Hand-over note after a visit to a builder of paint booths.

Their customers spray truck and farm-machine panels by hand, in solvent vapour. They want a floor-standing six-axis paint robot with a two-component dispensing kit on it, sold as a standard item with their booths. They expect to take 300 a year.

It has to:
- reach 2,800 mm from shoulder to wrist, and carry 15 kg at the tool face, centred up to 100 mm ahead of it;
- swing at least 140° each way at the waist;
- move the three main axes at 140°/s and the wrist axes at 330°/s;
- tilt the gun at least 120° from the forearm's line, and turn it 400° each way to follow a rim in one pass;
- repeat within ±0.5 mm at the gun;
- handle three paints and a catalyst at up to 21 bar, with a solvent for each side, and take two more paints later;
- lose no more than 100 cm³ of paint at a colour change;
- let no hose hang outside the wrist, where it would drag through wet paint;
- work in an explosion-hazard zone 1 (IEC 60079);
- weigh at most 600 kg with the kit, which is the limit of their lifting gear.

Given interfaces: four M20 floor anchors on a 490 mm square. Tools bolt on with eight M6 screws on a 104 mm circle. The booth's fluid and air tubes arrive in a 62 mm sleeve. The gun needs three air tubes, one cable and one paint hose. Control cabinet (400 V) and proportioner stand outside the booth.

Money: the parts we make should cost under 6,000 dollars a robot.

Our side: we are machine builders with our own machine shop. Our mills have three axes, and any special tool must pay for itself within a year's 300 robots.

**Design reasoning**

**What the stretched arm asks**

1. The worst static case is the arm level and fully stretched with 15 kg on it. From estimated link masses the shoulder then holds about 3,080 N m, still to be confirmed by weighing. The elbow holds (25 × 0.75 + 15 × 0.75 + 15 × 1.3 + 15 × 1.62) × 9.81 = 720 N m for forearm, kit, wrist and payload. Axis 5 holds 147 N × 0.18 m × sin 70° = 25 N m, and axis 4 at most 147 × (0.102 + 0.18) = 41 N m.

**Hollow joints, so that cables stay inside**

2. Each main axis gets a bought hollow cycloidal reducer with its own main bearings. A motor on the reducer's axis would block the hole, so each motor stands aside and drives through a 4:1 spur pair. A tube of 50 mm bore stays free for the cables.

| Axis | Motor | Ratio | Rated torque | Speed at motor's limit |
|---|---|---|---|---|
| 1 | 3 kW | 139 | 1,090 N m | 215°/s |
| 2 | 5.5 kW | 142 | 3,136 N m | 168°/s |
| 3 | 3 kW | 147 | 980 N m | 204°/s |

   All three are limited to 160°/s. Axes 1 and 3 share motor, pinion and wheel.

3. The elbow motor sits in the elbow housing. Belting it from the shoulder would save 12.5 kg × 9.81 × 1.4 m = 172 N m at axis 2, but its brake would no longer hold the forearm if the belt broke.

4. The lower arm stands on one side only. A fork would share the bearing load, but adds a second long casting and another bearing under the 600 kg limit. The price is twist: some 120 kg hangs about 0.32 m to the side, which makes 380 N m. The arm is 170 mm deep with 8 mm walls, and a 7 mm web on five bulkheads ties its sides together. The cables lie between the web and a 5 mm cover.

**A wrist that hoses can pass through**

5. A common in-line wrist leaves the hoses outside, which the brief forbids. Two hollow bends carry them inside. Bends of 60° would reach 120° with nothing spare; 70° gives 140°. The passage is 65 mm wide, and 59 mm in the bends.

6. Three coaxial drive tubes round the hoses would close the forearm, and every hose would have to be threaded through its length. Instead three shafts run 75 mm from the centre line: above, below and behind an open trough. Their pinions drive three gears in the wrist cone. Each 750 W motor has a gearhead, of 10:1 on shafts 4 and 5 and 5:1 on shaft 6. Shaft 6 turns with all three wrist axes, and at 10:1 its motor would reach only 658 of the 3 × 330 = 990°/s. The overall ratios are 10 × 118/18 = 66 for axis 4, 10 × 82/18 = 46 for axis 5 and 5 × 82/18 = 23 for axis 6. Rated torques are 140, 95 and 45 N m.

7. The bevel gears have straight stub teeth, which a three-axis mill can cut. Shims bring each bevel mesh to 0.03 mm of backlash, and pinions picked by tooth thickness do the same at the two spur wheels. On axis 5 the meshes leave 0.03/61.5 + 0.03/57.5 = 0.001 rad, or 0.4 mm at a nozzle 0.4 m from the axis.

8. PTFE liners, joined by elbows with O-rings, separate the hoses from the gear grease.

**Paint valves close to the gun**

9. With the valves at the booth wall, 4 m of hose with an 8 mm bore would lose 200 cm³ at each change. The valve stacks therefore sit on the forearm. Even by their outside diameters, the 550 mm colour hose and the 560 mm mixed-paint hose hold only 35 + 16 cm³, and the stack's passage about 7 cm³. One passage runs under every valve seat, so solvent sweeps the whole stack. Manifolds and end plates are stainless 303.

**Motors in a zone 1 booth**

10. Six explosion-proof motors would be heavier, and four of them ride on the arm. Standard servos stand in purged castings instead. Air is piped to the elbow, flows back through the hollow joints and leaves at the base. A flow switch proves the purge, and a differential pressure switch guards it afterwards.

**Aluminium castings for 300 a year**

11. Steel sheet of 3 mm weighs slightly more than 8 mm of aluminium, and a welded frame distorts round the reducer seats. Die-casting tools for links this long would not pay back. The large links are sand-cast in A356, with 1.2° of draft and milled joints. The turret's ring is cast apart from the turret, so that a cutter reaches the motor's seat.

12. The paired 8 mm dowels at turret, drive plate and wrist plate meet a round hole and a slot. The slot only clocks the piece, so position errors do not jam it.

**Stops**

13. Axes 1 to 3 have polyurethane buffers beyond their software limits. They are meant to take peak drive torque and a slow hit, which isn't shown: the waist's 20 mm buffer and its pin have to be worked out for 3,270/0.226 = 14,500 N. At full speed the stop circuit must brake first. A safety-rated monitor of position and speed trips it. The monitor stands in the control cabinet, apart from the motion program, and reads safety-rated encoders on the three motors. It must trip early enough to leave only a slow hit, at the waist below 30°/s. This is still missed, as its trip points are not set: before release, the braking angles with the arm stretched have to be worked out, and may cost speed near the ends of travel.

**Making**

- Links and housings: sand-cast and milled; the large ones are drilled in jigs.
- Flat covers: laser-cut aluminium, 4 to 8 mm, on FKM gaskets. The turret's domed cover is sand-cast.
- Wrist cone, hubs, tool flange: turned.
- Spur gears: 42CrMo4, hobbed, induction hardened and ground; the internal gear is broached. Wrist pinions: 16MnCr5, case-hardened.
- Liner elbows: laser-sintered PA12. Gun bracket: acetal cheeks on an aluminium disc.
- Bought: reducers, servos, gearheads, bearings, seals, valves, gun and hoses.

**Assembly and service**

1. Leak-test the castings. Press the dowels into the reducers on the bench.
2. Bolt ring, turret and waist reducer together, and set them on the base.
3. Fit the shoulder drive and waist motor, then the lower arm.
4. Add the elbow with its drive, then the forearm with shafts and wrist. Shim the wrist on the bench. The 5:1 gearhead looks like the other two, and belongs on the shaft behind the trough.
5. Pull in the cables with slack at each joint, and tie them to brackets.
6. Grease, close the covers, prove the purge and set the zeros.
7. Add valve stacks, gun and hoses; pressure-test and flush.

For service, the turret, arm and elbow covers open onto the motors and cables. The handhole near the wrist gives access to the front shaft clamps.

**Check against the brief**

- Reach: met, 1,400 + 1,400 = 2,800 mm.
- Payload: to be tested. The shoulder has only about 2% in hand on estimated masses; if weighing uses that up, the arm must be lightened.
- Waist swing: met, ±160°.
- Main-axis speed: met by the motors' speeds, 160°/s. To be tested on axis 2 with the arm stretched: lifting it at 140°/s takes 3,080 × 2.44 = 7.5 kW, a short overload for a 5.5 kW motor, to be checked first on its torque curve with gear losses.
- Wrist speed: met for each axis alone, at 375, 430 and 545°/s, but missed by up to 0.3% when they add up: shaft 5 turns with axes 4 and 5, shaft 6 with all three. Shaft 5 needs 2 × 330 = 660°/s, and its motor gives about 658°/s, so its gearhead must go below 10:1; shaft 6 needs 3 × 330 = 990°/s, and its 5:1 gearhead allows 1,316°/s. Axis 6's 45 N m still accelerate the payload: 15 kg within 0.2 m of the axis have at most 15 × 0.2² = 0.6 kg m², and reach 330°/s, or 5.76 rad/s, in 0.6 × 5.76/45 = 0.08 s.
- Tilt: met, 140°.
- Gun turn: met, ±540° on axis 6. With the hoses in, the controller keeps the sum of the three wrist angles within ±540°, so a 400° turn leaves 140° for the others.
- Repeatability: to be tested, once the play of all six axes is summed; axis 5's gear meshes alone leave 0.4 mm.
- Fluids: six supplies and two capped spare ports, met; 21 bar to be tested.
- Paint lost: met, about 60 cm³.
- No hose outside the wrist: met, the gun's three air tubes, cable and paint hose run through it. The mixed-paint hose's bend and twist need watching on the first wrist, and its bend radius checking before release.
- Zone 1: to be tested and certified. The encoders' back-up cell and the two purge switches are live without purge, so their circuits need protection of their own.
- Mass: not shown, as 530 + 15 = 545 kg by estimate is only 9% under the limit. The pieces' masses have to be summed.
- Anchors, tool circle and sleeve: met, 490 mm square, eight M6 on 104 mm, clamps for 62 mm.
- Part cost: not costed. Sand casting, flat covers, straight bevel teeth and the shared spur pair serve it. The made parts must still be priced, and the broach's payback worked out over 300 robots.

Still open: the supply sleeve has an estimated 18 mm to spare with the elbow fully folded, to be measured. The waist's stop pin bends in a hit above about 30°/s and is then replaced; the trip points must prevent that, or the pin grow. The forearm casting may have a small void inside the trough's edge, so the first one is sectioned; a void means changed feeding.

design.py (build123d, millimetres) builds the pieces and their assembly, and ends with product, the parts list, where each made piece names the folder of its shop programs. Its other words: bodies: what moves as one, the first standing still; joins: how the copies of a body hold; joints: a tree, each at 0 in the pose drawn; couples: gears, screws, belts and cables; cables: drawn only; order: each copy with the way it comes from, and how far; show: about six seconds of the product at work; stands: false if it is held, hung or bolted down; mounted: what a wall, door or bench holds; yearly: how many are made in a year; spec: the ratings, loads, sizes and flows of such a product; drives: what moves each axis; tools: tool points with their payload; harnesses: wires and cables with their ends, holds and runs, cut to length; tolerances: datums, sizes and fits that matter, by piece. Part 1 of 5:

FILE: design.py
"""Six-axis paint robot, 2800 mm reach and 15 kg payload, with a two-component dispensing kit on its forearm."""
import math
from collections import namedtuple
from functools import cache

from build123d import *


# A group of like holes. The plane lies on their mouths and looks out of the metal; kind is drill, blind, ream, ream through, tap,
# tap through, cbore, csk, slot or slot through (along x, for a dowel of d); sink is a counterbore's depth, or the drilled depth under a thread; pitch is given for fine threads.
Holes = namedtuple("Holes", "plane points kind d depth sink pitch", defaults=(0, 0))
Servo = namedtuple("Servo", "square corner length flange pilot pcd screw shaft reach key socket")
Drive = namedtuple("Drive", "od pilot length seat case_holes case_m out_holes out_m floor stop ratio module wheel pinion face wall servo")
# A hard stop: the angle at which lug and buffer meet, and that between their middles then; the buffer's length, the corners of its track,
# the recess that it runs in, the case screws that hold its block, and the angle at which the block's foot ends.
Stop = namedtuple("Stop", "meet lug buffer corner recess screws foot")


def sin(degrees):
    return math.sin(math.radians(degrees))


def cos(degrees):
    return math.cos(math.radians(degrees))


def polar(r, angle):
    return (r * cos(angle), r * sin(angle))


def bolt_circle(d, count, start=0):
    return [polar(d / 2, start + 360 * k / count) for k in range(count)]


def grid(xs, ys):
    return [(x, y) for x in xs for y in ys]


def behind(plane, z, points):
    """The plane z along a plane's normal, looking the other way, and the same points on it."""
    return Plane(plane.offset(z).origin, plane.x_dir, -plane.z_dir), [(x, -y) for x, y in points]


def radial(plane, r, z, angles, *hole):
    """One hole toward the axis at each angle."""
    return [Holes(Plane(plane.from_local_coords((*polar(r, a), z)), plane.z_dir, plane.x_dir * cos(a) + plane.y_dir * sin(a)), [(0, 0)], *hole) for a in angles]


def slotted(holes, toward=(0, 0)):
    """A slot for the last dowel of a group. It points at the pilot or at the other dowel, so that this dowel only clocks the piece."""
    at = holes.plane.from_local_coords(holes.points[-1])
    return Holes(Plane(at, holes.plane.from_local_coords(toward) - at, holes.plane.z_dir), [(0, 0)], holes.kind.replace("ream", "slot"), holes.d, holes.depth)


def hole_and_slot(holes):
    """The seats of a pair of dowels that are pressed into the mating piece."""
    return [holes._replace(points=holes.points[:1]), slotted(holes, holes.points[0])]


# ---- Standards
PITCH = {3: 0.5, 4: 0.7, 5: 0.8, 6: 1, 8: 1.25, 10: 1.5, 12: 1.75, 16: 2}  # ISO 261 coarse
CLEAR = {3: 3.4, 4: 4.5, 5: 5.5, 6: 6.6, 8: 9, 10: 11, 12: 13.5, 16: 17.5}  # ISO 273 medium
CBORE = {3: 6.2, 4: 8, 5: 10, 6: 11, 8: 14.5, 10: 17.5, 12: 20}
HEAD = {3: 5.5, 4: 7, 5: 8.5, 6: 10, 8: 13, 10: 16, 12: 18, 16: 24}  # ISO 4762
HEX_KEY = {3: 2.5, 4: 3, 5: 4, 6: 5, 8: 6, 10: 8, 12: 10, 16: 14}
CSK = 2.24  # ISO 10642 head, in diameters
KEYWAY = {5: (5, 3, 2.3), 8: (7, 4, 3.3), 10: (8, 5, 3.3)}  # DIN 6885, by width: height, depth in the shaft, depth in the hub
DRAFT = 1.2
EDGE = 0.4  # lead-in on turned corners
SLIP = 0.03  # a pilot's clearance on the radius
TIGHT, EASY = 0.006, 0.01  # interference and clearance on the radius; at most one ring of a slim bearing is tight
SLOT_PLAY, SLOT_FLOAT = 0.04, 2  # a dowel's slot is so much wider and longer than the dowel
WASHERS = {6: (6.4, 12, 1.6), 12: (13, 24, 2.5), 16: (17, 30, 3)}  # ISO 7089
ZERO_MARK = ("blind", 2, 1)  # two such marks face each other across a joint at its mastering pose
GASKET, GASKET_GAP = 1, 0.85  # sheet, and as squeezed
COVER, BASE_COVER = 4, 8
XY = Plane.XY
SIDE = Plane.XZ  # looks toward the viewer
FAR = Plane((0, 0, 0), (1, 0, 0), (0, 1, 0))
ALONG = Plane.YZ  # looks along the forearm

# ---- Axes and pose
SHOULDER_Z, LOWER_ARM, FOREARM = 820, 1400, 1400
LEAN = 29.5
BEND, WRIST_OFFSET = 70, 102
BEND_LENGTH = WRIST_OFFSET / sin(BEND)
TRAVEL = {1: 160, 2: 140, 3: 165, 4: 540, 5: 540, 6: 540}  # each way: from straight ahead, upright and stretched
WAIST_Z, SHOULDER_Y, ELBOW_Y = 216, -290, -195  # output faces of the three reducers
WAIST = XY.offset(WAIST_Z)  # on a drive's plane z runs from the output face to the motor, and x points at the motor
SHOULDER_SWING = 20  # the shoulder motor lies to the rear, so that the waist motor lifts out past it
SHOULDER = Plane((0, SHOULDER_Y, 0), (-sin(SHOULDER_SWING), 0, -cos(SHOULDER_SWING)), (0, 1, 0))
ELBOW = Plane((0, ELBOW_Y, 0), (-1, 0, 0), (0, 1, 0))
ARM_ELBOW = Plane((0, ELBOW_Y, LOWER_ARM), (0, 0, -1), (0, 1, 0))
AXIS_4 = Plane((0, 0, 0), (0, 0, -1), (-1, 0, 0))  # wrist planes start at a bend; x points at the bevel gears' mesh
AXIS_5 = Plane((0, 0, 0), (-sin(BEND), 0, -cos(BEND)), (cos(BEND), 0, -sin(BEND)))
AXIS_5_BACK = Plane(AXIS_5.offset(BEND_LENGTH).origin, -AXIS_5.x_dir, -AXIS_5.z_dir)
AXIS_6 = Plane(AXIS_5_BACK.origin, (0, 0, 1), (1, 0, 0))

# ---- Main drives: servo, spur pair, hollow cycloidal reducer with its own main bearings
SERVO_80 = Servo(80, 102, 140, 8, 70, 90, 5, 16, 30, (5, 20), 0)
SERVO_130 = Servo(130, 164, 200, 12, 110, 145, 8, 24, 45, (8, 25), 20)
SERVO_176 = Servo(176, 230, 275, 18, 114.3, 200, 12, 32, 57, (10, 32), 20)
OVERRUN = 1
STOP_2, STOP_3 = Stop(TRAVEL[2] + OVERRUN, 14, 60, 11, 446, (7, 8), 151.5), Stop(TRAVEL[3] + OVERRUN, 6.3, 12, 7.5, 264, (4, 5, 6, 7), 128)
DRIVE_1 = Drive(347, 260, 102, 62, bolt_circle(316, 8, 22.5), 16, bolt_circle(190, 9), 16, 25, None, 34.86, 2, 96, 24, 18, 20, SERVO_130)
DRIVE_2 = Drive(440, 340, 101, 66, bolt_circle(405, 16, 11.25), 16, bolt_circle(260, 15), 16, 25, STOP_2, 35.61, 3, 80, 20, 26, 24, SERVO_176)
DRIVE_3 = Drive(250, 200, 72, 48, bolt_circle(230, 12, 15), 10, bolt_circle(142, 9), 12, 20, STOP_3, 36.75, 2, 96, 24, 18, 20, SERVO_130)
CASE_FLANGE, OUTPUT_PILOT, WHEEL_GAP, WHEEL_WEB = 32, 6, 4, 9
INPUT_HUB, INPUT_PILOT, WHEEL_BOLTS = 108, 72, bolt_circle(92, 6)
TUBE_D, TUBE_BORE, TUBE_FLANGE, TUBE_LENGTH, CABLE_HOLE = 60, 50, 68, 168, 62
TUBE_SEAL = (60, 80, 8)  # DIN 3760
BACKLASH = 0.12  # of a mesh; half of it comes off each gear
REDUCER_DOWEL, DOWEL_PROUD = (10, 30), 10  # pressed into each reducer's case and output; it stands in a slot of the casting
CASE_THREADS = {10: (21.3, 23.6), 16: (35, 38.5)}  # tapped and drilled depth in the castings
SHAFT_COLLAR = 8
LUG_TOP, TRACK_FLOOR, TRACK_WALL, TRACK_PLAY = 14.5, -7, 5, 1.5  # block and buffers run in a ring groove of the hub, which the lug bridges
STOP_SEAT, STOP_FOOT, STOP_H, BUFFER_H = 5, 16.5, 38, 21
MOTOR_SEAL_CORD, MOTOR_SEAL_SEAT = 2, (5.4, 1.55)  # the seat's diameter over the pilot's, and its depth
# The cable tube slides into the reducer's output with retaining compound, and the hub traps its flange
TUBE_PROFILE = [(TUBE_BORE / 2 + 2, 0), (TUBE_FLANGE / 2, 0), (TUBE_FLANGE / 2, 4), (TUBE_D / 2 - SLIP, 4), (TUBE_D / 2 - SLIP, TUBE_LENGTH - 4), (TUBE_D / 2 - 1.5, TUBE_LENGTH),
                (TUBE_BORE / 2 + 2, TUBE_LENGTH), (TUBE_BORE / 2, TUBE_LENGTH - 4), (TUBE_BORE / 2, 4)]


def centres(drive):
    return drive.module * (drive.wheel + drive.pinion) / 2


def gear_floor(drive):
    return drive.length + WHEEL_GAP + drive.face + 6


def motor_seat(drive):
    return gear_floor(drive) + drive.wall


def pinion_room(drive):
    return drive.module * (drive.pinion + 2) + 8


def pinion_floor(drive):
    return motor_seat(drive) - drive.servo.reach - 1


def motor_bolts(drive):
    return [(centres(drive) + x, y) for x, y in bolt_circle(drive.servo.pcd, 4, 45)]


def gearcase_holes(plane, drive):
    """Reducer bolts, motor bolts, and the grease filling and draining ports."""
    return [Holes(*behind(plane, drive.seat, drive.case_holes), "tap", drive.case_m, *CASE_THREADS[drive.case_m]),
            Holes(plane.offset(motor_seat(drive)), motor_bolts(drive), "tap", drive.servo.screw, drive.wall + 4),
            Holes(plane.offset(motor_seat(drive)), grid([0], [-70, 70]), "tap through", 10, drive.wall, pitch=1)]


def hub_holes(plane, drive):
    return Holes(plane, drive.out_holes, "drill", CLEAR[drive.out_m], drive.floor)


def case_dowel(plane, drive):
    return slotted(Holes(*behind(plane, drive.seat, [(0, math.hypot(*drive.case_holes[0]))]), "slot", REDUCER_DOWEL[0], DOWEL_PROUD + 1))


def hub_dowel(plane, drive):
    return slotted(Holes(plane, [polar(drive.out_holes[0][0], 180 / len(drive.out_holes))], "slot", REDUCER_DOWEL[0], DOWEL_PROUD + 1))


def stop_bolts(drive):
    return [drive.case_holes[k] for k in drive.stop.screws] if drive.stop else []


def wheel_profile(drive):
    tip, rim = drive.module * (drive.wheel / 2 + 1), drive.module * (drive.wheel / 2 - 6)
    return [(INPUT_PILOT / 2, 0), (tip, 0), (tip, drive.face), (rim, drive.face), (rim - 3, WHEEL_WEB), (INPUT_PILOT / 2, WHEEL_WEB)]


def pinion_hub(drive):
    return drive.module * (drive.pinion / 2 - 1.5)


def pinion_profile(drive):
    bore, tip, length = drive.servo.shaft / 2, drive.module * (drive.pinion / 2 + 1), drive.servo.reach - SHAFT_COLLAR
    return [(bore, 0), (tip, 0), (tip, drive.face + 2), (pinion_hub(drive), drive.face + 2), (pinion_hub(drive), length), (bore, length)]


def pinion_holes(drive):
    return [Holes(Plane((-pinion_hub(drive), 0, drive.face + 11), z_dir=(-1, 0, 0)), [(0, 0)], "tap through", 6, pinion_hub(drive) - drive.servo.shaft / 2 + 1)]


WHEEL_HOLES = [Holes(XY.offset(WHEEL_WEB), WHEEL_BOLTS, "drill", CLEAR[8], WHEEL_WEB)]

# ---- Cable brackets
BRACKET_T, BRACKET_R, BRACKET_W, BRACKET_FOOT, BRACKET_H = 3, 3, 20, 46, 120
BRACKET_BOLTS, TIE_BAR = [(-19, 0), (-37, 0)], (56, 12)


def bracket_holes(plane, places):
    return Holes(plane, [(x + u * cos(a), y + u * sin(a)) for x, y, a in places for u, _ in BRACKET_BOLTS], "tap", 5, 9)


# ---- Base
FOOT_OUT, FOOT_IN, FOOT_H, FOOT_R, ANCHOR = 285, 135, 26, 36, 245
FOOT_PAD = (207, 1.5)  # end and height of the pad on each foot's side, by which the base is lined up
BASE_UNDER, BASE_TOP, BASE_WALL = 22, 255, 16
BASE_ROWS = [(BASE_UNDER, -262, 262, 185, 162, 278), (85, -260, 260, 184, 161, 276), (BASE_TOP, -255, 220, 150, 146, 246)]  # z, rear, front, half of the end faces, half of the side faces, half width
NOSE_X, NOSE_HALF, NOSE_TOP = 298, 150, 236
NECK_D, NECK_TOP, WAIST_RECESS = 376, 275, 354
PAD_Y, PAD_W, PAD_TOP = 285, 158, 190
MARK_Y, MARK_W, MARK_Z = 250, 80, (204, 268)
FRAME_X, FRAME_HALF, FRAME_TOP, WINDOW_Z = -288, 140, 150, 90
WINDOW_RECESS, WINDOW_OPENING, WINDOW_DEPTH = (196, 80, 11), (168, 52, 11), 22
STOP_PIN_AT, STOP_PIN_D, STOP_PIN_H = (188, -130), 18, 33
STOP_PIN_SHANK, STOP_PIN_SEAT = 25, 50  # pressed in
STOP_PIN_R = STOP_PIN_SHANK / 2 + 0.03
SUMP_Z, SUMP_D, SUMP_OPENING = 19, 372, 320
SERVICE_OPENING = (116, 116, 12)
SUMP_FACE = Plane((0, 0, SUMP_Z), (1, 0, 0), (0, 0, -1))
WINDOW_FACE = Plane((FRAME_X + WINDOW_DEPTH, 0, WINDOW_Z), (0, -1, 0), (-1, 0, 0))
SERVICE_FACE = Plane((0, PAD_Y, 108), (-1, 0, 0), (0, 1, 0))
SUMP_BOLTS, WINDOW_BOLTS = bolt_circle(350, 8, 22.5), grid([-80, 0, 80], [-32.5, 32.5])
SERVICE_BOLTS = grid([-68, 68], [-68, 0, 68])
BASE_HOLES = [hub_holes(WAIST, DRIVE_1),
              Holes(*behind(XY, 0, grid([-ANCHOR, ANCHOR], [-ANCHOR, ANCHOR])), "drill", 22, FOOT_H),  # M20 anchors
              Holes(*behind(XY, 0, [(-200, 262), (200, 262)]), "ream", 12, 15),  # floor dowels
              Holes(SUMP_FACE, SUMP_BOLTS, "tap", 6, 13), Holes(WINDOW_FACE, WINDOW_BOLTS, "tap", 5, 10), Holes(SERVICE_FACE, SERVICE_BOLTS, "tap", 6, 13),
              Holes(*behind(WAIST, -DRIVE_1.floor, [(-110, 80)]), "tap", 6, 11),  # earth
              Holes(XY.offset(BASE_TOP), [STOP_PIN_AT], "ream", STOP_PIN_SHANK, STOP_PIN_SEAT)]
STOP_PIN_PROFILE = [(0, -STOP_PIN_SEAT), (STOP_PIN_R - 1, -STOP_PIN_SEAT), (STOP_PIN_R, 2 - STOP_PIN_SEAT), (STOP_PIN_R, -1), (STOP_PIN_D / 2 + 0.8, 0), (STOP_PIN_D / 2, 2),
                    (STOP_PIN_D / 2, STOP_PIN_H - 1.5), (STOP_PIN_D / 2 - 1.5, STOP_PIN_H), (0, STOP_PIN_H)]
POWER_AT, SIGNAL_AT, PURGE_AT, EARTH_AT = (-27.5, 0), (46, 0), (72, -10), (73, 13)  # on the connector plate
POWER_FLANGE, POWER_CUTOUT, POWER_BOLTS = (113, 43, 4), (86, 35), grid([-51.5, 51.5], [-16, 16])  # heavy-duty housing of size 16 B
COVER_TOP = XY.offset(BASE_COVER)
CONNECTOR_HOLES = [Holes(COVER_TOP, [(POWER_AT[0] + x, y) for x, y in POWER_BOLTS], "tap through", 4, BASE_COVER),
                   Holes(COVER_TOP, [SIGNAL_AT], "tap through", 20, BASE_COVER, pitch=1.5), Holes(COVER_TOP, [PURGE_AT], "tap through", 14, BASE_COVER, pitch=1),
                   Holes(COVER_TOP, [EARTH_AT], "tap through", 6, BASE_COVER), Holes(COVER_TOP, WINDOW_BOLTS, "drill", CLEAR[5], BASE_COVER)]
BOARD, BOARD_T, BOARD_AT, STANDOFF, STANDOFF_STUD = (100, 72), 1.6, (0, 18), 10, 6  # encoder and battery board
BOARD_BOLTS = grid([-45, 45], [-31, 31])
CELL_AT, CELL_PEGS, CELL_PEG_D = (-45, -2), (11.9, 43.7), 3.8  # holder of the back-up cell, size C
ENCODER_PINS = ("+5V", "GND", "DATA{}_P", "DATA{}_N", "VBAT", "SHIELD")  # the last takes the drain wire of the cable's screen
TRUNK_PINS = ("+5V", "GND", *[pin.format(n) for n in range(1, 7) for pin in ENCODER_PINS[2:4]], "PURGE_A", "PURGE_B", "FLOW_A", "FLOW_B", "VBAT", "SHIELD")
SWITCH_AT, RELIEF_AT, SWITCH_LENGTH = (-28, -39), (28, -39), 38
RELIEF_THREAD, RELIEF_BORE, RELIEF_STEM = (20, 1.5), 14, 32
SERVICE_HOLES = [Holes(COVER_TOP, [(x, BOARD_AT[1] + y) for x, y in BOARD_BOLTS], "tap through", 3, BASE_COVER),
                 Holes(COVER_TOP, [SWITCH_AT], "tap through", 10, BASE_COVER, pitch=1), Holes(COVER_TOP, [RELIEF_AT], "tap through", RELIEF_THREAD[0], BASE_COVER, pitch=RELIEF_THREAD[1]),
                 Holes(COVER_TOP, SERVICE_BOLTS, "drill", CLEAR[6], BASE_COVER)]
LOCK_WASHER = (6.4, 11, 0.7)  # DIN 6798 A, M6
SUMP_BRACKET = (-105, 16, -90)
SUMP_HOLES = [bracket_holes(XY, [SUMP_BRACKET])._replace(plane=behind(XY, 0, [])[0], kind="tap through", depth=BASE_COVER), Holes(COVER_TOP, SUMP_BOLTS, "drill", CLEAR[6], BASE_COVER)]

# ---- Turret ring, on the waist drive's plane
RING_D, RING_TOP, RING_NECK = 424, 118, 408
RING_LUG_ANGLE, RING_LUG_HALF, RING_LUG_R, RING_LUG_H = 145, 7, (190, 242), 30
WAIST_BUFFER, WAIST_BUFFER_STUD, WAIST_BUFFER_R, WAIST_BUFFER_RISE = (20, 25), 12, 226, 6.5  # on the lug's ends; they meet the stop pin past each end of axis 1
POINTER_RISE = 3
RING_POCKETS, RING_UNDERCUT = [(29, 85), (126, 108), (246, 85)], (-18, 36)  # first angle and span of the cored rooms
GATE_FLAT = 2.5  # milled where a gate was cut off
TURRET_BOLTS = [polar(150, a + side * 13.5) for a in (22.5 + 45 * k for k in range(1, 7)) for side in (-1, 1)]  # from below, beside the reducer's screws and before them
TURRET_DOWELS = [polar(176, a) for a in (120, 240)]
RING_HOLES = [*gearcase_holes(XY, DRIVE_1), Holes(*behind(XY, DRIVE_1.seat, TURRET_BOLTS), "cbore", 12, motor_seat(DRIVE_1) - DRIVE_1.seat, 22),
              *hole_and_slot(Holes(XY.offset(motor_seat(DRIVE_1)), TURRET_DOWELS, "ream", 8, 11))]
BUFFER_TAPS = [Holes(Plane(Rot(0, 0, RING_LUG_ANGLE + side * RING_LUG_HALF) * Pos(WAIST_BUFFER_R, 0, DRIVE_1.seat) * Rot(side * (DRAFT - 90), 0, 0)),
                     [(0, -side * WAIST_BUFFER_RISE)], "tap", 6, WAIST_BUFFER_STUD + 2) for side in (-1, 1)]

# ---- Turret, about the shoulder
TURRET_R, TURRET_NEAR, TURRET_FAR, TURRET_BOTTOM, TURRET_WALL, TURRET_EDGE = 230, 200, 230, -444, 14, 24
TURRET_FOOT, TURRET_FLOOR = WAIST_Z + motor_seat(DRIVE_1) - SHOULDER_Z, 26
TURRET_PAD = (223, 128, 210, -450, -392)  # face, width there, width at its root, bottom, top
SCOOP = (216, 160, 16, -384, -200)  # width, width of its floor, depth, bottom, top
EYE_CORNER, EYE_T = (200, 190), 24
EYE_RIB_W, EYE_RIB_R = 70, (186, 200)  # feeds the eye and the hatch's rim from the gear case: its width, and its face's radius at the gear case and at the parting
SIDE_PADS, SIDE_PAD_REACH = ((-275, -185), (-412, -378)), (170, 20)  # accessory pads: bottom and top, and their reach to the near and the far side
HATCH_TILT, HATCH_EDGE, HATCH_W, HATCH_RISE, HATCH_RIM, HATCH_WALL, HATCH_FLANGE, DOME_H, DOME_WALL = 15, 16, 436, 466, 26, 18, 9, 90, 6
HATCH = Plane((0, 214, TURRET_BOTTOM), (-1, 0, 0), (0, cos(HATCH_TILT), sin(HATCH_TILT)))
HATCH_BOLTS = [*grid([-206, 206], [60, 195, 330]), *grid([-130, 0, 130], [28]), *[(206 * cos(a), HATCH_RISE + 206 * sin(a)) for a in range(0, 181, 36)]]
TURRET_BRACKETS = [(110, 120, -90), (-92, 99, 20)]
TURRET_HOLES = [*gearcase_holes(SHOULDER, DRIVE_2), bracket_holes(SHOULDER.offset(motor_seat(DRIVE_2)), TURRET_BRACKETS), Holes(HATCH, HATCH_BOLTS, "tap", 6, 12),
                Holes(*behind(XY, TURRET_FOOT, TURRET_BOLTS), "tap through", 12, TURRET_FLOOR), Holes(*behind(XY, TURRET_FOOT, TURRET_DOWELS), "ream", 8, 10),
                case_dowel(SHOULDER, DRIVE_2), *radial(FAR.offset(SHOULDER_Y), DRIVE_2.od / 2 + 1.2, DRIVE_2.seat + 4, [180], *ZERO_MARK)]
HATCH_HOLES = [Holes(*behind(XY, 0, HATCH_BOLTS), "drill", CLEAR[6], HATCH_FLANGE)]

# ---- Lower arm: z runs from the shoulder to the elbow
ARM_ENDS = ((-6, 212), (1388, 145))  # centre and radius of the cover's two ends
ARM_RIM, ARM_PARTING, ARM_BACK, ARM_WALL, ARM_FLANGE, ARM_LEDGE = 405, 250, 235, 8, 18, 42  # depths toward the viewer
ARM_SPREAD = 3.5  # the casting at its parting, beyond the cover
HUB_R, HUB_SKIRT, BOSS_R, BOSS_SKIRT, BOSS_WAY = 240, 228, 152, 144, 102
# A web on five bulkheads closes the arm to a box, which takes the torsion; the cables run between web and cover
ARM_RIBS, ARM_WEB, ARM_RIB_T, ARM_WINDOW = (215, 430, 705, 985, 1225), 345, 7, (110, 90, 35)
ELBOW_MARK_ANGLE = 45
ARM_TAPER = math.degrees(math.asin((ARM_ENDS[0][1] - ARM_ENDS[1][1]) / (ARM_ENDS[1][0] - ARM_ENDS[0][0])))
ARM_BOLTS = [(0, 1513), *[(side * x, z) for side in (-1, 1) for x, z in [(80, -175), (178, -49), *[(181.5 - 6.5 * k, 114 + 163.5 * k) for k in range(8)], (122, 1418)]]]
RATING_PLATE, RATING_T = 135, 0.8
ARM_BRACKETS, ARM_PAD = [(14, z, 180) for z in (300, 560, 850, 1120)], 256
SLEEVE_D, SLEEVE_Y, CLAMP_AT, CLAMP = 62, 315, (242, 880), (96, 28, 35)
CLAMP_BORE, CLAMP_LEAD_IN = SLEEVE_D - 1, 1  # the halves squeeze the sleeve; its slack lies in the loop behind the elbow and on the floor
CLAMP_BOLTS = grid([-39, 39], [0])
ARM_FLANK = Plane(Pos(0, -ARM_PARTING, ARM_ENDS[0][0]) * Rot(0, ARM_TAPER, 0) * Pos(-ARM_ENDS[0][1] - ARM_SPREAD, 0, 0) * Rot(0, 0, DRAFT) * Plane((0, 0, 0), (0, -1, 0), (-1, 0, 0)).location)
CLAMP_SEATS = [(SLEEVE_Y - ARM_PARTING, z) for z in CLAMP_AT]
INDEX_ANGLE, INDEX_R, INDEX_BLOCK = 74, 238, (52, 22, 13)
INDEX_FACE = Plane((INDEX_R * sin(INDEX_ANGLE), -243, INDEX_R * cos(INDEX_ANGLE)), (cos(INDEX_ANGLE), 0, -sin(INDEX_ANGLE)), (sin(INDEX_ANGLE), 0, cos(INDEX_ANGLE)))
INDEX_BOLTS = grid([-14, 14], [0])
ARM_HUBS = [(SHOULDER, DRIVE_2, STOP_2.recess, -SHOULDER_Y - HUB_SKIRT), (ARM_ELBOW, DRIVE_3, STOP_3.recess, -ELBOW_Y - BOSS_SKIRT)]  # plane, drive, the recess's diameter and depth
ARM_EARTH = Holes(SIDE.offset(ARM_WEB), [(-90, 380)], "tap", 6, 11)
CLAMP_TAPS = Holes(ARM_FLANK, [(x + u, z) for x, z in CLAMP_SEATS for u, _ in CLAMP_BOLTS], "tap", 6, 12)
ARM_HOLES = [hub_holes(SHOULDER, DRIVE_2), hub_holes(ARM_ELBOW, DRIVE_3), Holes(SIDE.offset(ARM_RIM), ARM_BOLTS, "tap", 6, 13, 15.5),
             bracket_holes(SIDE.offset(ARM_PAD), ARM_BRACKETS), ARM_EARTH, CLAMP_TAPS, Holes(INDEX_FACE, INDEX_BOLTS, "tap", 5, 9), hub_dowel(SHOULDER, DRIVE_2), hub_dowel(ARM_ELBOW, DRIVE_3),
             *radial(FAR, HUB_R - 0.4, -HUB_SKIRT - 5, [180], *ZERO_MARK), *radial(FAR.shift_origin((0, 0, LOWER_ARM)), BOSS_R - 2.4, -BOSS_SKIRT - 6, [ELBOW_MARK_ANGLE], *ZERO_MARK)]
ARM_COVER_HOLES = [Holes(XY.offset(COVER + 1), ARM_BOLTS, "csk", 6, COVER + 1)]
INDEX_HOLES = [Holes(XY.offset(INDEX_BLOCK[2]), INDEX_BOLTS, "cbore", 5, INDEX_BLOCK[2], 8)]
CLAMP_HOLES = [Holes(*behind(XY, 0, CLAMP_BOLTS), "cbore", 6, CLAMP[2], 10)]

# ---- Elbow housing, about the elbow
ELBOW_REAR, ELBOW_R, ELBOW_HALF, ELBOW_WALL, ELBOW_EDGE = (-70, -3), 160, 140, 8, 14
ELBOW_FRONT, ELBOW_FRONT_TOP, ELBOW_FRONT_WALL, ELBOW_FACET, ELBOW_CHEEK = 285, 138, 20, (147, 211), 72
ELBOW_PAD = (-45, 152, 60, 162)  # from, to, half width, top
BRIDGE_AT, BRIDGE, BRIDGE_WAY = (-26, 136), (26, 110, 9), (64, 2.5)
BRIDGE_BOLTS, TIE_SLOTS, TIE_SLOT = grid([0], [-45, 45]), grid([0], [-14, 14]), (14, 9, 3.5)
ELBOW_COVER_BOLTS = [*[(ELBOW_REAR[0] + 142 * cos(a), 3 + 142 * sin(a)) for a in range(90, 271, 45)], *grid([40, 150], [-139, 145]), (255, -122), (255, 12), (255, 145)]
PLATE_T, PLATE_Y, PLATE_Z = 16, (-ELBOW_CHEEK, 138), (-160, 134)
PLATE_BOLTS = [(-58, 116), (-58, 0), (-58, -140), (35, -142), (116, -140), (116, -70), (116, 70), (116, 114), (66, 114)]
ELBOW_DOWELS = [(90, 92), (90, -110)]
ELBOW_BRACKET = (0, -44, 90)
PLUG_AT, PLUG_BOSS = (117, 113), (24, 2.5)
ELBOW_MARK = Holes(*behind(FAR, -ELBOW_HALF, [polar(BOSS_R + 2, ELBOW_MARK_ANGLE)]), *ZERO_MARK)
NOZZLE_HOLE = Holes(ELBOW.offset(motor_seat(DRIVE_3)), [(-10, 66)], "tap", 5, 9)
ELBOW_HOLES = [*gearcase_holes(ELBOW, DRIVE_3)[:2], Holes(ELBOW.offset(motor_seat(DRIVE_3)), grid([-55], [-45, 45]), "tap through", 10, DRIVE_3.wall, pitch=1),
               bracket_holes(ELBOW.offset(motor_seat(DRIVE_3)), [ELBOW_BRACKET]), Holes(FAR.offset(ELBOW_HALF), ELBOW_COVER_BOLTS, "tap", 6, 13),
               Holes(ALONG.offset(ELBOW_FRONT), PLATE_BOLTS, "tap", 8, 15, 17.5), Holes(ALONG.offset(ELBOW_FRONT), ELBOW_DOWELS, "ream", 8, 10),
               Holes(XY.offset(ELBOW_PAD[3]), [(x, y) for x in BRIDGE_AT for _, y in BRIDGE_BOLTS], "tap", 5, 8),
               Holes(SIDE.offset(ELBOW_HALF + PLUG_BOSS[1]), [PLUG_AT], "tap through", 10, ELBOW_WALL + PLUG_BOSS[1], pitch=1)]
BRIDGE_HOLES = [Holes(XY.offset(BRIDGE[2]), BRIDGE_BOLTS, "cbore", 5, BRIDGE[2], 5.5)]

# ---- Forearm and the three drive lines through it
FORE_START, FORE_END, FORE_NEAR, FORE_HALF, FORE_WALL, FORE_END_WALL = ELBOW_FRONT + PLATE_T, 1190, 45, 100, 6, 22
FORE_CHAMFER = (40, 42)  # where the far side's slopes leave the top and meet the back
TROUGH_R, INLET_X, INLET_DEPTH = 35, (324, 384), 18
GUSSET = (392, 116, 104, 30)  # end, depth at the root and at the end, half width
HANDHOLE_X, HANDHOLE, HANDHOLE_COVER, HANDHOLE_Y, HANDHOLE_RAIL = (470, 1075), (126, 42, 12), (168, 72, 12), 103, 14
HANDHOLE_BOLTS = grid([-74, 0, 74], [-28.5, 28.5])
WRIST_MODULE, WRIST_PINION, WRIST_WHEEL, WRIST_ANNULUS = 1.5, 18, 82, 118
SHAFT_R = WRIST_MODULE * (WRIST_PINION + WRIST_WHEEL) / 2
SHAFT_ANGLES = (0, 180, 270)  # axes 4, 5 and 6: below, above and behind the trough
SHAFTS = [(-SHAFT_R * sin(a), -SHAFT_R * cos(a)) for a in SHAFT_ANGLES]
SHAFT_HOLE, SHAFT_WAY = 40, 42  # bored for the gearheads' pilots, and as cored in the forearm
FORE_BOLTS, FORE_DOWELS = [(y, side * z) for y, z in ((-31, 80), (36, 76), (70, 44)) for side in (-1, 1)], grid([52], [-58, 58])
HEAD_RATIOS, HEAD_LENGTH, HEAD_SQUARE, HEAD_FLANGE, HEAD_BODY, HEAD_SHOULDER = (10, 10, 5), 75, 70, 8, 64, 18  # planetary gearheads; shaft 6 turns with all three wrist axes, and has the fast one
HEAD_BOLTS = grid([-29, 29], [-29, 29])
STUB_D, STUB_LENGTH, STUB_KEY = 16, 28, (5, 20)
# Each drive shaft is welded on a mandrel and straightened to 0.1. Its slit hubs clamp the stubs, and the slender tube bends to suit them
DRIVE_TUBE_D, DRIVE_TUBE_WALL, COUPLING_R, COUPLING_LENGTH, COUPLING_SPIGOT = 28, 2, 17, 40, 16
SPIGOT_R = DRIVE_TUBE_D / 2 - DRIVE_TUBE_WALL - 2 * EASY
COUPLING_PROFILE = [(STUB_D / 2, 0), (COUPLING_R, 0), (COUPLING_R, COUPLING_LENGTH), (SPIGOT_R, COUPLING_LENGTH), (SPIGOT_R, COUPLING_LENGTH + COUPLING_SPIGOT), (STUB_D / 2, COUPLING_LENGTH + COUPLING_SPIGOT)]
SLIT, JAW_TOP, JAW_SCREWS = 2, 4.5, grid([-12], [-5, -14, -23])
COUPLING_HOLES = [Holes(FAR.offset(JAW_TOP), JAW_SCREWS, "drill", CLEAR[4], JAW_TOP - SLIT / 2), Holes(FAR.offset(-SLIT / 2), JAW_SCREWS, "tap through", 4, 13)]
PLATE_HOLES = [Holes(XY.offset(PLATE_T), PLATE_BOLTS, "cbore", 8, PLATE_T, 9), Holes(*behind(XY, 0, FORE_BOLTS), "cbore", 8, PLATE_T, 9),
               Holes(*behind(XY, 0, [(y + u, z + v) for y, z in SHAFTS for u, v in HEAD_BOLTS]), "tap", 5, 10),
               *[seat for pair in (FORE_DOWELS, ELBOW_DOWELS) for seat in hole_and_slot(Holes(*behind(XY, 0, pair), "ream through", 8, PLATE_T))]]

# ---- Dispensing kit, on the forearm's near face
KIT_T, KIT_HALF, KIT_ROWS = 6, 88, [-72, 72]
VALVE_PLATE_X, MIXER_PLATE_X = (380, 856), (1090, 1143)
VALVE_PLATE_BOLTS, MIXER_PLATE_BOLTS, SPARE_HOLES = grid([395, 618, 841], KIT_ROWS), grid([1103.5, 1129.5], KIT_ROWS), grid([1065], KIT_ROWS)
KIT_BOSS, KIT_BOSS_H, KIT_PAD = 18, 20, (SPARE_HOLES[0][0], MIXER_PLATE_BOLTS[-1][0])  # behind the threads; the three front ones of a row share a pad
FORE_HOLES = [Holes(*behind(ALONG, FORE_START, FORE_BOLTS), "tap", 8, 15), Holes(*behind(ALONG, FORE_START, FORE_DOWELS), "ream", 8, 10),
              Holes(ALONG.offset(FORE_END), FORE_BOLTS, "tap", 8, 15), Holes(ALONG.offset(FORE_END), FORE_DOWELS, "ream", 8, 10),
              Holes(SIDE.offset(FORE_NEAR), VALVE_PLATE_BOLTS + MIXER_PLATE_BOLTS + SPARE_HOLES, "tap", 6, 12),
              Holes(FAR.offset(HANDHOLE_Y), [(x + u, v) for x in HANDHOLE_X for u, v in HANDHOLE_BOLTS], "tap", 5, 9, 10.5)]
STACKS = ((444, 3), (702, 1))  # colours and catalyst: where the first module starts, and how many there are
MODULE, END_PLATE, MODULE_LIFT = (39, 112, 36), (14, 126, 44), 2
VALVE_Z, PORT_Z = 38, 11
TIE_Z, TIE_LEVEL, INLET_LEVEL, OUTLET_LEVEL = 40, 5.5, 26, 18  # tie screws and galleries by their height in the module
# One passage runs right under every seat: from the solvent valve back along the upper row, across the head plate, forward along the lower
# row and across the outlet plate. The solvent so sweeps the whole stack
GALLERY_D, GALLERIES, PLUG_SINK = 5, grid([-VALVE_Z, VALVE_Z], [OUTLET_LEVEL]), 15
SEAT_D, SEAT_DEPTH, PORT_STUD = 10, 13, 8  # the flat seat that a valve's stem shuts on, and a fitting's thread
TIES, VALVE_SEATS, PILOT_PORTS = grid([-TIE_Z, TIE_Z], [TIE_LEVEL]), grid([0], [-VALVE_Z, VALVE_Z]), grid([7], [-28, 28])  # pilot air comes from the trough
MODULE_HOLES = [Holes(XY.offset(MODULE[2]), VALVE_SEATS, "tap", 14, 8, 10, 1), Holes(XY.offset(MODULE[2]), grid([0], [-PORT_Z, PORT_Z]), "tap", 10, PORT_STUD + 1.5, 14, 1),
                Holes(XY.offset(MODULE[2] - SEAT_DEPTH), VALVE_SEATS, "blind", 4, MODULE[2] - SEAT_DEPTH - OUTLET_LEVEL),
                *[Holes(Plane((0, side * MODULE[1] / 2, 0), (-side, 0, 0), (0, side, 0)), [(0, INLET_LEVEL)], "tap", 6, 8, MODULE[1] / 2 - PORT_Z) for side in (-1, 1)],
                Holes(ALONG.offset(MODULE[0] / 2), TIES, "drill", CLEAR[6], MODULE[0]), Holes(ALONG.offset(MODULE[0] / 2), GALLERIES, "drill", GALLERY_D, MODULE[0]),
                Holes(*behind(XY, 0, PILOT_PORTS), "tap", 5, 6), Holes(*behind(XY, 0, PILOT_PORTS), "drill", 3, MODULE[2])]
VALVE_WINDOWS = [(start + 2, start + count * MODULE[0] - 2, -TROUGH_R - 1, TROUGH_R + 1, 5) for start, count in STACKS]  # in the plate, behind the stacks
PILOT_TUBE, PILOT_BODY, PILOT_RISE, PILOT_REACH, PILOT_HEADING = 4, 10.5, 12, 18.5, 148  # push-in elbow M5
FACE_SEAL, FACE_SEAL_SEAT = (7, 1.5), (10.4, 1.2)
END_FEET = grid([0], [-50, 50])
END_FOOT_HOLES = Holes(*behind(XY, -MODULE_LIFT, END_FEET), "tap", 5, 9)
HEAD_PLATE_HOLES = [END_FOOT_HOLES, Holes(*behind(ALONG, -END_PLATE[0] / 2, TIES), "cbore", 6, END_PLATE[0], 10), Holes(ALONG.offset(END_PLATE[0] / 2), GALLERIES, "blind", 4.5, END_PLATE[0] / 2)]
OUTLET_PLATE_HOLES = [END_FOOT_HOLES, Holes(ALONG.offset(END_PLATE[0] / 2), TIES, "tap through", 6, END_PLATE[0]),
                      Holes(ALONG.offset(END_PLATE[0] / 2), [(0, OUTLET_LEVEL)], "tap", 10, PORT_STUD + 0.5, 10, 1), Holes(*behind(ALONG, -END_PLATE[0] / 2, GALLERIES[:1]), "blind", 4.5, 5)]


def crossover(side, x):
    """From one end of an end plate to its middle: the way to a sunk plug, and the passage behind it."""
    plane = Plane((x, side * END_PLATE[1] / 2, OUTLET_LEVEL), (-side, 0, 0), (0, side, 0))
    return [Holes(plane, [(0, 0)], "blind", 6.2, PLUG_SINK), Holes(plane.offset(-PLUG_SINK), [(0, 0)], "tap", 6, 8, END_PLATE[1] / 2 - PLUG_SINK + 0.2)]


HEAD_CROSSOVERS, OUTLET_CROSSOVER = [crossover(side, 0) for side in (-1, 1)], crossover(-1, -2)
END_PLATE_X = [x for start, count in STACKS for x in (start - END_PLATE[0] / 2, start + count * MODULE[0] + END_PLATE[0] / 2)]
VALVE_PLATE_HOLES = [Holes(*behind(XY, 0, [(x, y) for x in END_PLATE_X for _, y in END_FEET]), "csk", 5, KIT_T)]
VALVE_D, VALVE_H, VALVE_SCREWS = 36, 14, grid([-11, 11], [9])
INLET_RISE, INLET_REACH, OUTLET_RISE, OUTLET_REACH = 34, 18, 22, 62
MIXER_X, MIXER_H, MIXER_DEPTH, MIXER_PORTS, MIXER_SCREW_X = (1075, 1130), 26, 40, (-10, -28), 1103
MIXER_CAP_X, MIXER_CAP = 1108, (42, 40, 16)
CHECK_VALVES, STATIC_MIXER = {"Short check valve": 40, "Check valve": 60}, 56  # the hose nuts stand staggered in the open trough, where a spanner reaches each
MIXER_HOLES = [Holes(*behind(ALONG, MIXER_X[0], grid([0], MIXER_PORTS)), "tap", 10, PORT_STUD + 1.5, 15, 1),
               Holes(ALONG.offset(MIXER_X[1]), [(0, MIXER_PORTS[1])], "tap", 10, PORT_STUD + 1.5, 12, 1),
               Holes(ALONG.offset(MIXER_X[1]), [(0, MIXER_PORTS[1])], "blind", 5, 42), Holes(*behind(XY, -MIXER_DEPTH, [(MIXER_X[0] + 12, 0)]), "tap", 6, 8, 30),
               Holes(XY, [(MIXER_SCREW_X, 0)], "tap", 5, 10)]
MIXER_CAP_HOLES = [Holes(XY.offset(MIXER_CAP[2]), [(MIXER_SCREW_X - MIXER_CAP_X, 0)], "cbore", 5, MIXER_CAP[2], 10)]

# ---- Wrist. Profiles are radius and distance from the bend
BORE, LINER_BORE, LINER_COLLAR = 68, 65, (34.7, 1.5)
SLIM, SMALL_RACE, MIDDLE_RACE, LARGE_RACE = 8, 40, 55, 70  # section and bore radii of the slim bearings
LIP = 2.5  # a shoulder's cover of a bearing ring
BEVEL_MODULE, BEVEL_CONE, BEVEL_TIP, BEVEL_ROOT, BEVEL_FILLET = 2.5, (180 - BEND) / 2, 2, 2.6, 1  # stub teeth
SMALL_BEVEL, LARGE_BEVEL = 36, 46
BEVEL_FACE = {SMALL_BEVEL: 10, LARGE_BEVEL: 9}
# Each pair of wrist gears is lapped together after hardening. Shims behind the bevel gears, and pinions picked by their tooth thickness,
# bring each mesh to its backlash. Shims and spacers are drawn and made at their nominal size, and the lapping is no step
WRIST_BACKLASH, ANNULUS_BACKLASH, SHIM = 0.03, 0.06, 0.5
TOE = 38  # first bearing behind a bevel gear
CONE_FRONT, CONE_BACK, CONE_RADII, NOSE_RING = 58, 202, (93.5, 99.5, 110), 8
MAIN_BEARINGS, MIDDLE_BEARINGS, INNER_BEARINGS, IDLER_BEARINGS, OUTPUT_BEARINGS, BEND_BEARING = (68, 108), (50, 105), (TOE, 158), (TOE, 54.5), (44.5, 52.5), 48
NECK_END, MIDDLE_END, INNER_END, OUTPUT_END = 116, 166, 170, 64
GEAR_AT, GEAR_FACE = (150, 164, 178), 12
WRIST_PLATE, WRIST_PILOT = (192, FOREARM - FORE_END), 98
SEAM, SEAM_GAP, SEAM_R, HEEL_R, HEEL_FACE = 65, 0.3, 73, 80, CONE_FRONT - 0.7
KNUCKLE_PIVOT = (-50, -87)  # the first housing's sections fan out from here
KNUCKLE_ROWS = [(0, 7, 78.5, 78.5), (14, 6.5, 75.5, 73), (28, 6, 73, 69), (42, 5.5, 71.5, 68), (56, 5, 71.5, 69), (69, 4.5, 71.5, 71.5)]  # angle, gap, half height, half width
BARREL_R, BALL_R, BARREL_END, COLLAR_END, SKIRT_END, PIN_AT = 61.5, 57.5, 62, 77, 76, 69.5
BARREL_RIBS, BARREL_RIB = ((0, -16, 46), (-11, -14, 10)), (3, 0.8)  # beside axis 5, from, to; width and height
CAP_END, FLANGE_FACE, FLANGE_R, FLANGE_PILOT = 70, 80, 58, 45
PINION_BEARING, PINION_SEAL, CARTRIDGE_END, STUB_AT = (22, 30, 16), (22, 30.2, 4), 266, 270  # NK 22/16; the pinions float in them, held by their drive shafts
PINION_BEARINGS = (WRIST_PLATE[0], CARTRIDGE_END - PINION_SEAL[2] - PINION_BEARING[2])
# The bend bearing is clamped on both rings: the outer by the bolted retainer, the inner by the hub, which screws on the bend gear and is then pinned
RETAINER_R, RETAINER_SEAT = 70.5, SEAM - SEAM_GAP - 4
RING_NIP = 0.15  # gap under the flanges of retainer and nose ring, so that their screws' force goes to the bearings' outer rings
BEND_THREAD, BEND_RELIEF = (108, 1), (53.2, SEAM, SEAM + 2.2)
HUB_FLANGE, HUB_NUT = (70, SEAM + SEAM_GAP + 5), 58  # radius and back face; radius


def cone_point(distance, height):
    """A point of a bevel gear by its distance along the pitch cone and its height above it."""
    return (distance * sin(BEVEL_CONE) + height * cos(BEVEL_CONE), distance * cos(BEVEL_CONE) - height * sin(BEVEL_CONE))


def cone_distance(teeth):
    return BEVEL_MODULE * teeth / 2 / sin(BEVEL_CONE)


def bevel_blank(teeth, bore, shoulder):
    """From the bore over toe, tips and heel to the shoulder behind the teeth."""
    heel = cone_distance(teeth)
    toe = heel - BEVEL_FACE[teeth]
    inside = cone_point(toe, -2.8)
    return [(bore, inside[1]), inside, cone_point(toe, BEVEL_TIP * toe / heel), cone_point(heel, BEVEL_TIP), cone_point(heel, (shoulder - BEVEL_MODULE * teeth / 2) / cos(BEVEL_CONE))]

def flank(module, teeth, radius, backlash):
    """Half the angle of an involute tooth of 20 degrees at a radius."""
    pitch, involute = module * teeth / 2, lambda a: math.tan(a) - a
    return math.degrees((math.pi * module - backlash) / (4 * pitch) + involute(math.radians(20)) - involute(math.acos(min(pitch * cos(20) / radius, 1))))


def bevel_flank(teeth, height):
    """A point of the tooth space on x, at the heel: the involute of the back cone."""
    spur = teeth / cos(BEVEL_CONE)
    half = 180 / teeth - flank(BEVEL_MODULE, spur, BEVEL_MODULE * spur / 2 + height, WRIST_BACKLASH) / cos(BEVEL_CONE)
    r, z = cone_point(cone_distance(teeth), height)
    return Vector(*polar(r, half), z)


def sleeve(bore, outside, z0, z1):
    return [(bore, z0), (outside, z0), (outside, z1), (bore, z1)]


def small_bevel_shaft(bearing, end, *spigot):
    pocket = [(LINER_COLLAR[0] + 0.1, end), (LINER_COLLAR[0] + 0.1, end - LINER_COLLAR[1])]
    tail = [(SMALL_RACE - EASY, bearing - SHIM), (SMALL_RACE - EASY, end), *(spigot or pocket)]
    return [*bevel_blank(SMALL_BEVEL, BORE / 2, SMALL_RACE + LIP), (SMALL_RACE + LIP, bearing - SHIM), *tail, (BORE / 2, tail[-1][1])]


def large_bevel_shaft(bearing, tail, bearings):
    seat = SMALL_RACE + SLIM - TIGHT
    return [*bevel_blank(LARGE_BEVEL, seat, MIDDLE_RACE + 2), (MIDDLE_RACE + 2, bearing - SHIM), (MIDDLE_RACE - EASY, bearing - SHIM), *tail, (seat, tail[-1][1]),
            (seat, bearings[1]), (seat - LIP, bearings[1]), (seat - LIP, bearings[0] + SLIM), (seat, bearings[0] + SLIM)]


IDLER_SPIGOT, IDLER_STEP, IDLER_END = 37, IDLER_BEARINGS[1] + SLIM + SHIM, 75
INNER_SLEEVE_PROFILE = small_bevel_shaft(TOE, INNER_END)
OUTPUT_HUB_PROFILE = small_bevel_shaft(OUTPUT_BEARINGS[0], OUTPUT_END)
IDLER_PROFILE = small_bevel_shaft(TOE, IDLER_STEP, (IDLER_SPIGOT + 0.02, IDLER_STEP), (IDLER_SPIGOT + 0.02, IDLER_END))
IDLER_RING_PROFILE = [*bevel_blank(SMALL_BEVEL, BORE / 2, SMALL_RACE + LIP), (SMALL_RACE + LIP, BEND_LENGTH - IDLER_STEP), (IDLER_SPIGOT, BEND_LENGTH - IDLER_STEP),
                      (IDLER_SPIGOT, BEND_LENGTH - IDLER_END - LINER_COLLAR[1]), (BORE / 2, BEND_LENGTH - IDLER_END - LINER_COLLAR[1])]
MIDDLE_SLEEVE_PROFILE = large_bevel_shaft(MIDDLE_BEARINGS[0], [(MIDDLE_RACE - EASY, MIDDLE_END)], INNER_BEARINGS)
BEND_GEAR_PROFILE = large_bevel_shaft(BEND_BEARING, [(MIDDLE_RACE - EASY, SEAM), (BEND_THREAD[0] / 2, SEAM), (BEND_THREAD[0] / 2, SKIRT_END)], IDLER_BEARINGS)
# The spacers are lapped to length at assembly, which sets the preload
MAIN_SPACER_PROFILE = sleeve(LARGE_RACE + SLIM - LIP, LARGE_RACE + SLIM - 0.1, MAIN_BEARINGS[0] + SLIM, MAIN_BEARINGS[1])
MIDDLE_SPACER_PROFILE = sleeve(MIDDLE_RACE + SLIM - LIP, MIDDLE_RACE + SLIM - 0.1, MIDDLE_BEARINGS[0] + SLIM, MIDDLE_BEARINGS[1])
GEAR_SPACER_PROFILE = sleeve(MIDDLE_RACE + 0.1, MIDDLE_RACE + LIP, MIDDLE_BEARINGS[1] + SLIM, GEAR_AT[1])
# The internal gear is an open ring that the broach passes through; it is pressed and pinned on its hub.
# The pins' holes are reamed through both once it is pressed on; here each piece has its own
ANNULUS_TIP, ANNULUS_SEAT, ANNULUS_R, ANNULUS_FLOOR, ANNULUS_START, ANNULUS_PIN_AT, ANNULUS_HUB_END = 87.3, 91, 95, 132, 139.5, 144, 148
ANNULUS_PROFILE = [(ANNULUS_SEAT, ANNULUS_START), (ANNULUS_R, ANNULUS_START), (ANNULUS_R, GEAR_AT[0] + GEAR_FACE), (ANNULUS_TIP, GEAR_AT[0] + GEAR_FACE), (ANNULUS_TIP, GEAR_AT[0]), (ANNULUS_SEAT, GEAR_AT[0])]
GEAR_HUB_PROFILE = [(60.5, NECK_END - 3), (MIDDLE_RACE + SLIM - SLIP, NECK_END - 3), (MIDDLE_RACE + SLIM - SLIP, NECK_END), (LARGE_RACE + LIP, NECK_END), (LARGE_RACE + LIP, 123), (ANNULUS_SEAT + 2, ANNULUS_START - 2),
                    (ANNULUS_SEAT + 2, ANNULUS_START), (ANNULUS_SEAT + 0.02, ANNULUS_START), (ANNULUS_SEAT + 0.02, ANNULUS_HUB_END), (84, ANNULUS_HUB_END), (84, 140), (73, ANNULUS_FLOOR), (60.5, ANNULUS_FLOOR)]
WHEEL_TIP = WRIST_MODULE * (WRIST_WHEEL / 2 + 1)
MAIN_SEAL, BEND_SEAL, FLANGE_SEAL = (145, 157, 5), (115, 120, 4), (85, 95, 5)
BORE_SEAL_END = WRIST_PLATE[0] + FLANGE_SEAL[2]
MIDDLE_GEAR_PROFILE = [(MIDDLE_RACE, GEAR_AT[1]), (WHEEL_TIP, GEAR_AT[1]), (WHEEL_TIP, GEAR_AT[1] + GEAR_FACE), (45.5, GEAR_AT[1] + GEAR_FACE), (45.5, MIDDLE_END), (MIDDLE_RACE, MIDDLE_END)]
INNER_GEAR_PROFILE = [(SMALL_RACE, MIDDLE_END + SHIM), (SMALL_RACE + LIP, MIDDLE_END + SHIM), (SMALL_RACE + LIP, GEAR_AT[2]), (WHEEL_TIP, GEAR_AT[2]), (WHEEL_TIP, GEAR_AT[2] + GEAR_FACE),
                      (FLANGE_SEAL[0] / 2, GEAR_AT[2] + GEAR_FACE), (FLANGE_SEAL[0] / 2, BORE_SEAL_END), (LINER_BORE / 2, BORE_SEAL_END), (LINER_BORE / 2, INNER_END), (SMALL_RACE, INNER_END)]
CAP_START = OUTPUT_BEARINGS[1] + SLIM
FLANGE_PROFILE = [(SMALL_RACE, CAP_START + SHIM), (SMALL_RACE + LIP, CAP_START + SHIM), (SMALL_RACE + LIP, CAP_END + 0.5), (FLANGE_R, CAP_END + 0.5), (FLANGE_R, FLANGE_FACE), (FLANGE_PILOT, FLANGE_FACE),
                  (FLANGE_PILOT, FLANGE_FACE - 3), (LINER_BORE / 2, FLANGE_FACE - 3), (LINER_BORE / 2, OUTPUT_END), (SMALL_RACE, OUTPUT_END)]
CAP_PROFILE = [(45.5, CAP_START), (SMALL_RACE + SLIM - EASY, CAP_START), (SMALL_RACE + SLIM - EASY, BARREL_END), (60, BARREL_END), (60, CAP_END), (FLANGE_SEAL[1] / 2, CAP_END),
               (FLANGE_SEAL[1] / 2, CAP_END - FLANGE_SEAL[2]), (45.5, CAP_END - FLANGE_SEAL[2])]
NOSE_PROFILE = [(MAIN_SEAL[1] / 2, CONE_FRONT), (93, CONE_FRONT), (94.5, CONE_FRONT + 1.5), (94.5, CONE_FRONT + NOSE_RING - RING_NIP), (LARGE_RACE + SLIM - SLIP, CONE_FRONT + NOSE_RING - RING_NIP),
                (LARGE_RACE + SLIM - SLIP, MAIN_BEARINGS[0]), (75.5, MAIN_BEARINGS[0]), (75.5, CONE_FRONT + MAIN_SEAL[2]), (MAIN_SEAL[1] / 2, CONE_FRONT + MAIN_SEAL[2])]
WEAR_RING_PROFILE = sleeve(LARGE_RACE + EASY, MAIN_SEAL[0] / 2, HEEL_FACE, MAIN_BEARINGS[0])
RETAINER_PROFILE = [(BEND_SEAL[1] / 2, BEND_BEARING + SLIM), (MIDDLE_RACE + SLIM - SLIP, BEND_BEARING + SLIM), (MIDDLE_RACE + SLIM - SLIP, RETAINER_SEAT + RING_NIP),
                    (RETAINER_R, RETAINER_SEAT + RING_NIP), (RETAINER_R, SEAM - SEAM_GAP), (BEND_SEAL[1] / 2, SEAM - SEAM_GAP)]
RETAINER_SEAL = (124.5, 1)
RETAINER_GROOVE = (RETAINER_SEAL[0] / 2, 57.5, 59)
BEND_HUB_PROFILE = [(MIDDLE_RACE, BEND_BEARING + SLIM), (BEND_SEAL[0] / 2, BEND_BEARING + SLIM), (BEND_SEAL[0] / 2, SEAM + SEAM_GAP), (HUB_FLANGE[0] - SLIP, SEAM + SEAM_GAP), (HUB_FLANGE[0] - SLIP, HUB_FLANGE[1]),
                    (HUB_NUT, HUB_FLANGE[1]), (HUB_NUT, SKIRT_END), (BEND_THREAD[0] / 2, SKIRT_END), (BEND_THREAD[0] / 2, BEND_RELIEF[2]), (MIDDLE_RACE, BEND_RELIEF[2])]
CONE_FLARE = [(CONE_RADII[0], CONE_FRONT + NOSE_RING), (CONE_RADII[1], 130), (CONE_RADII[2], 194)]
CONE_INSIDE = [(CONE_RADII[2], CONE_BACK), (WRIST_PILOT, CONE_BACK), (WRIST_PILOT, WRIST_PLATE[0] - 1), (96.5, WRIST_PLATE[0] - 1), (96.5, 138), (75.5, 122), (75.5, NECK_END),
               (LARGE_RACE + SLIM - TIGHT, NECK_END), (LARGE_RACE + SLIM - TIGHT, CONE_FRONT + NOSE_RING)]
WRIST_PLATE_PROFILE = [(FLANGE_SEAL[1] / 2, WRIST_PLATE[0]), (WRIST_PILOT - SLIP, WRIST_PLATE[0]), (WRIST_PILOT - SLIP, CONE_BACK), (CONE_RADII[2], CONE_BACK), (CONE_RADII[2], WRIST_PLATE[1]),
                       (TROUGH_R, WRIST_PLATE[1]), (LINER_BORE / 2, WRIST_PLATE[1] - 6), (LINER_BORE / 2, BORE_SEAL_END + 1), (44, BORE_SEAL_END + 1), (44, BORE_SEAL_END), (FLANGE_SEAL[1] / 2, BORE_SEAL_END)]
CARTRIDGE_D, CARTRIDGE_GRIP, CARTRIDGE_SEAT = 36, 0.015, PINION_BEARING[1] / 2 + EASY  # the seat's play is more than the press fit takes from it
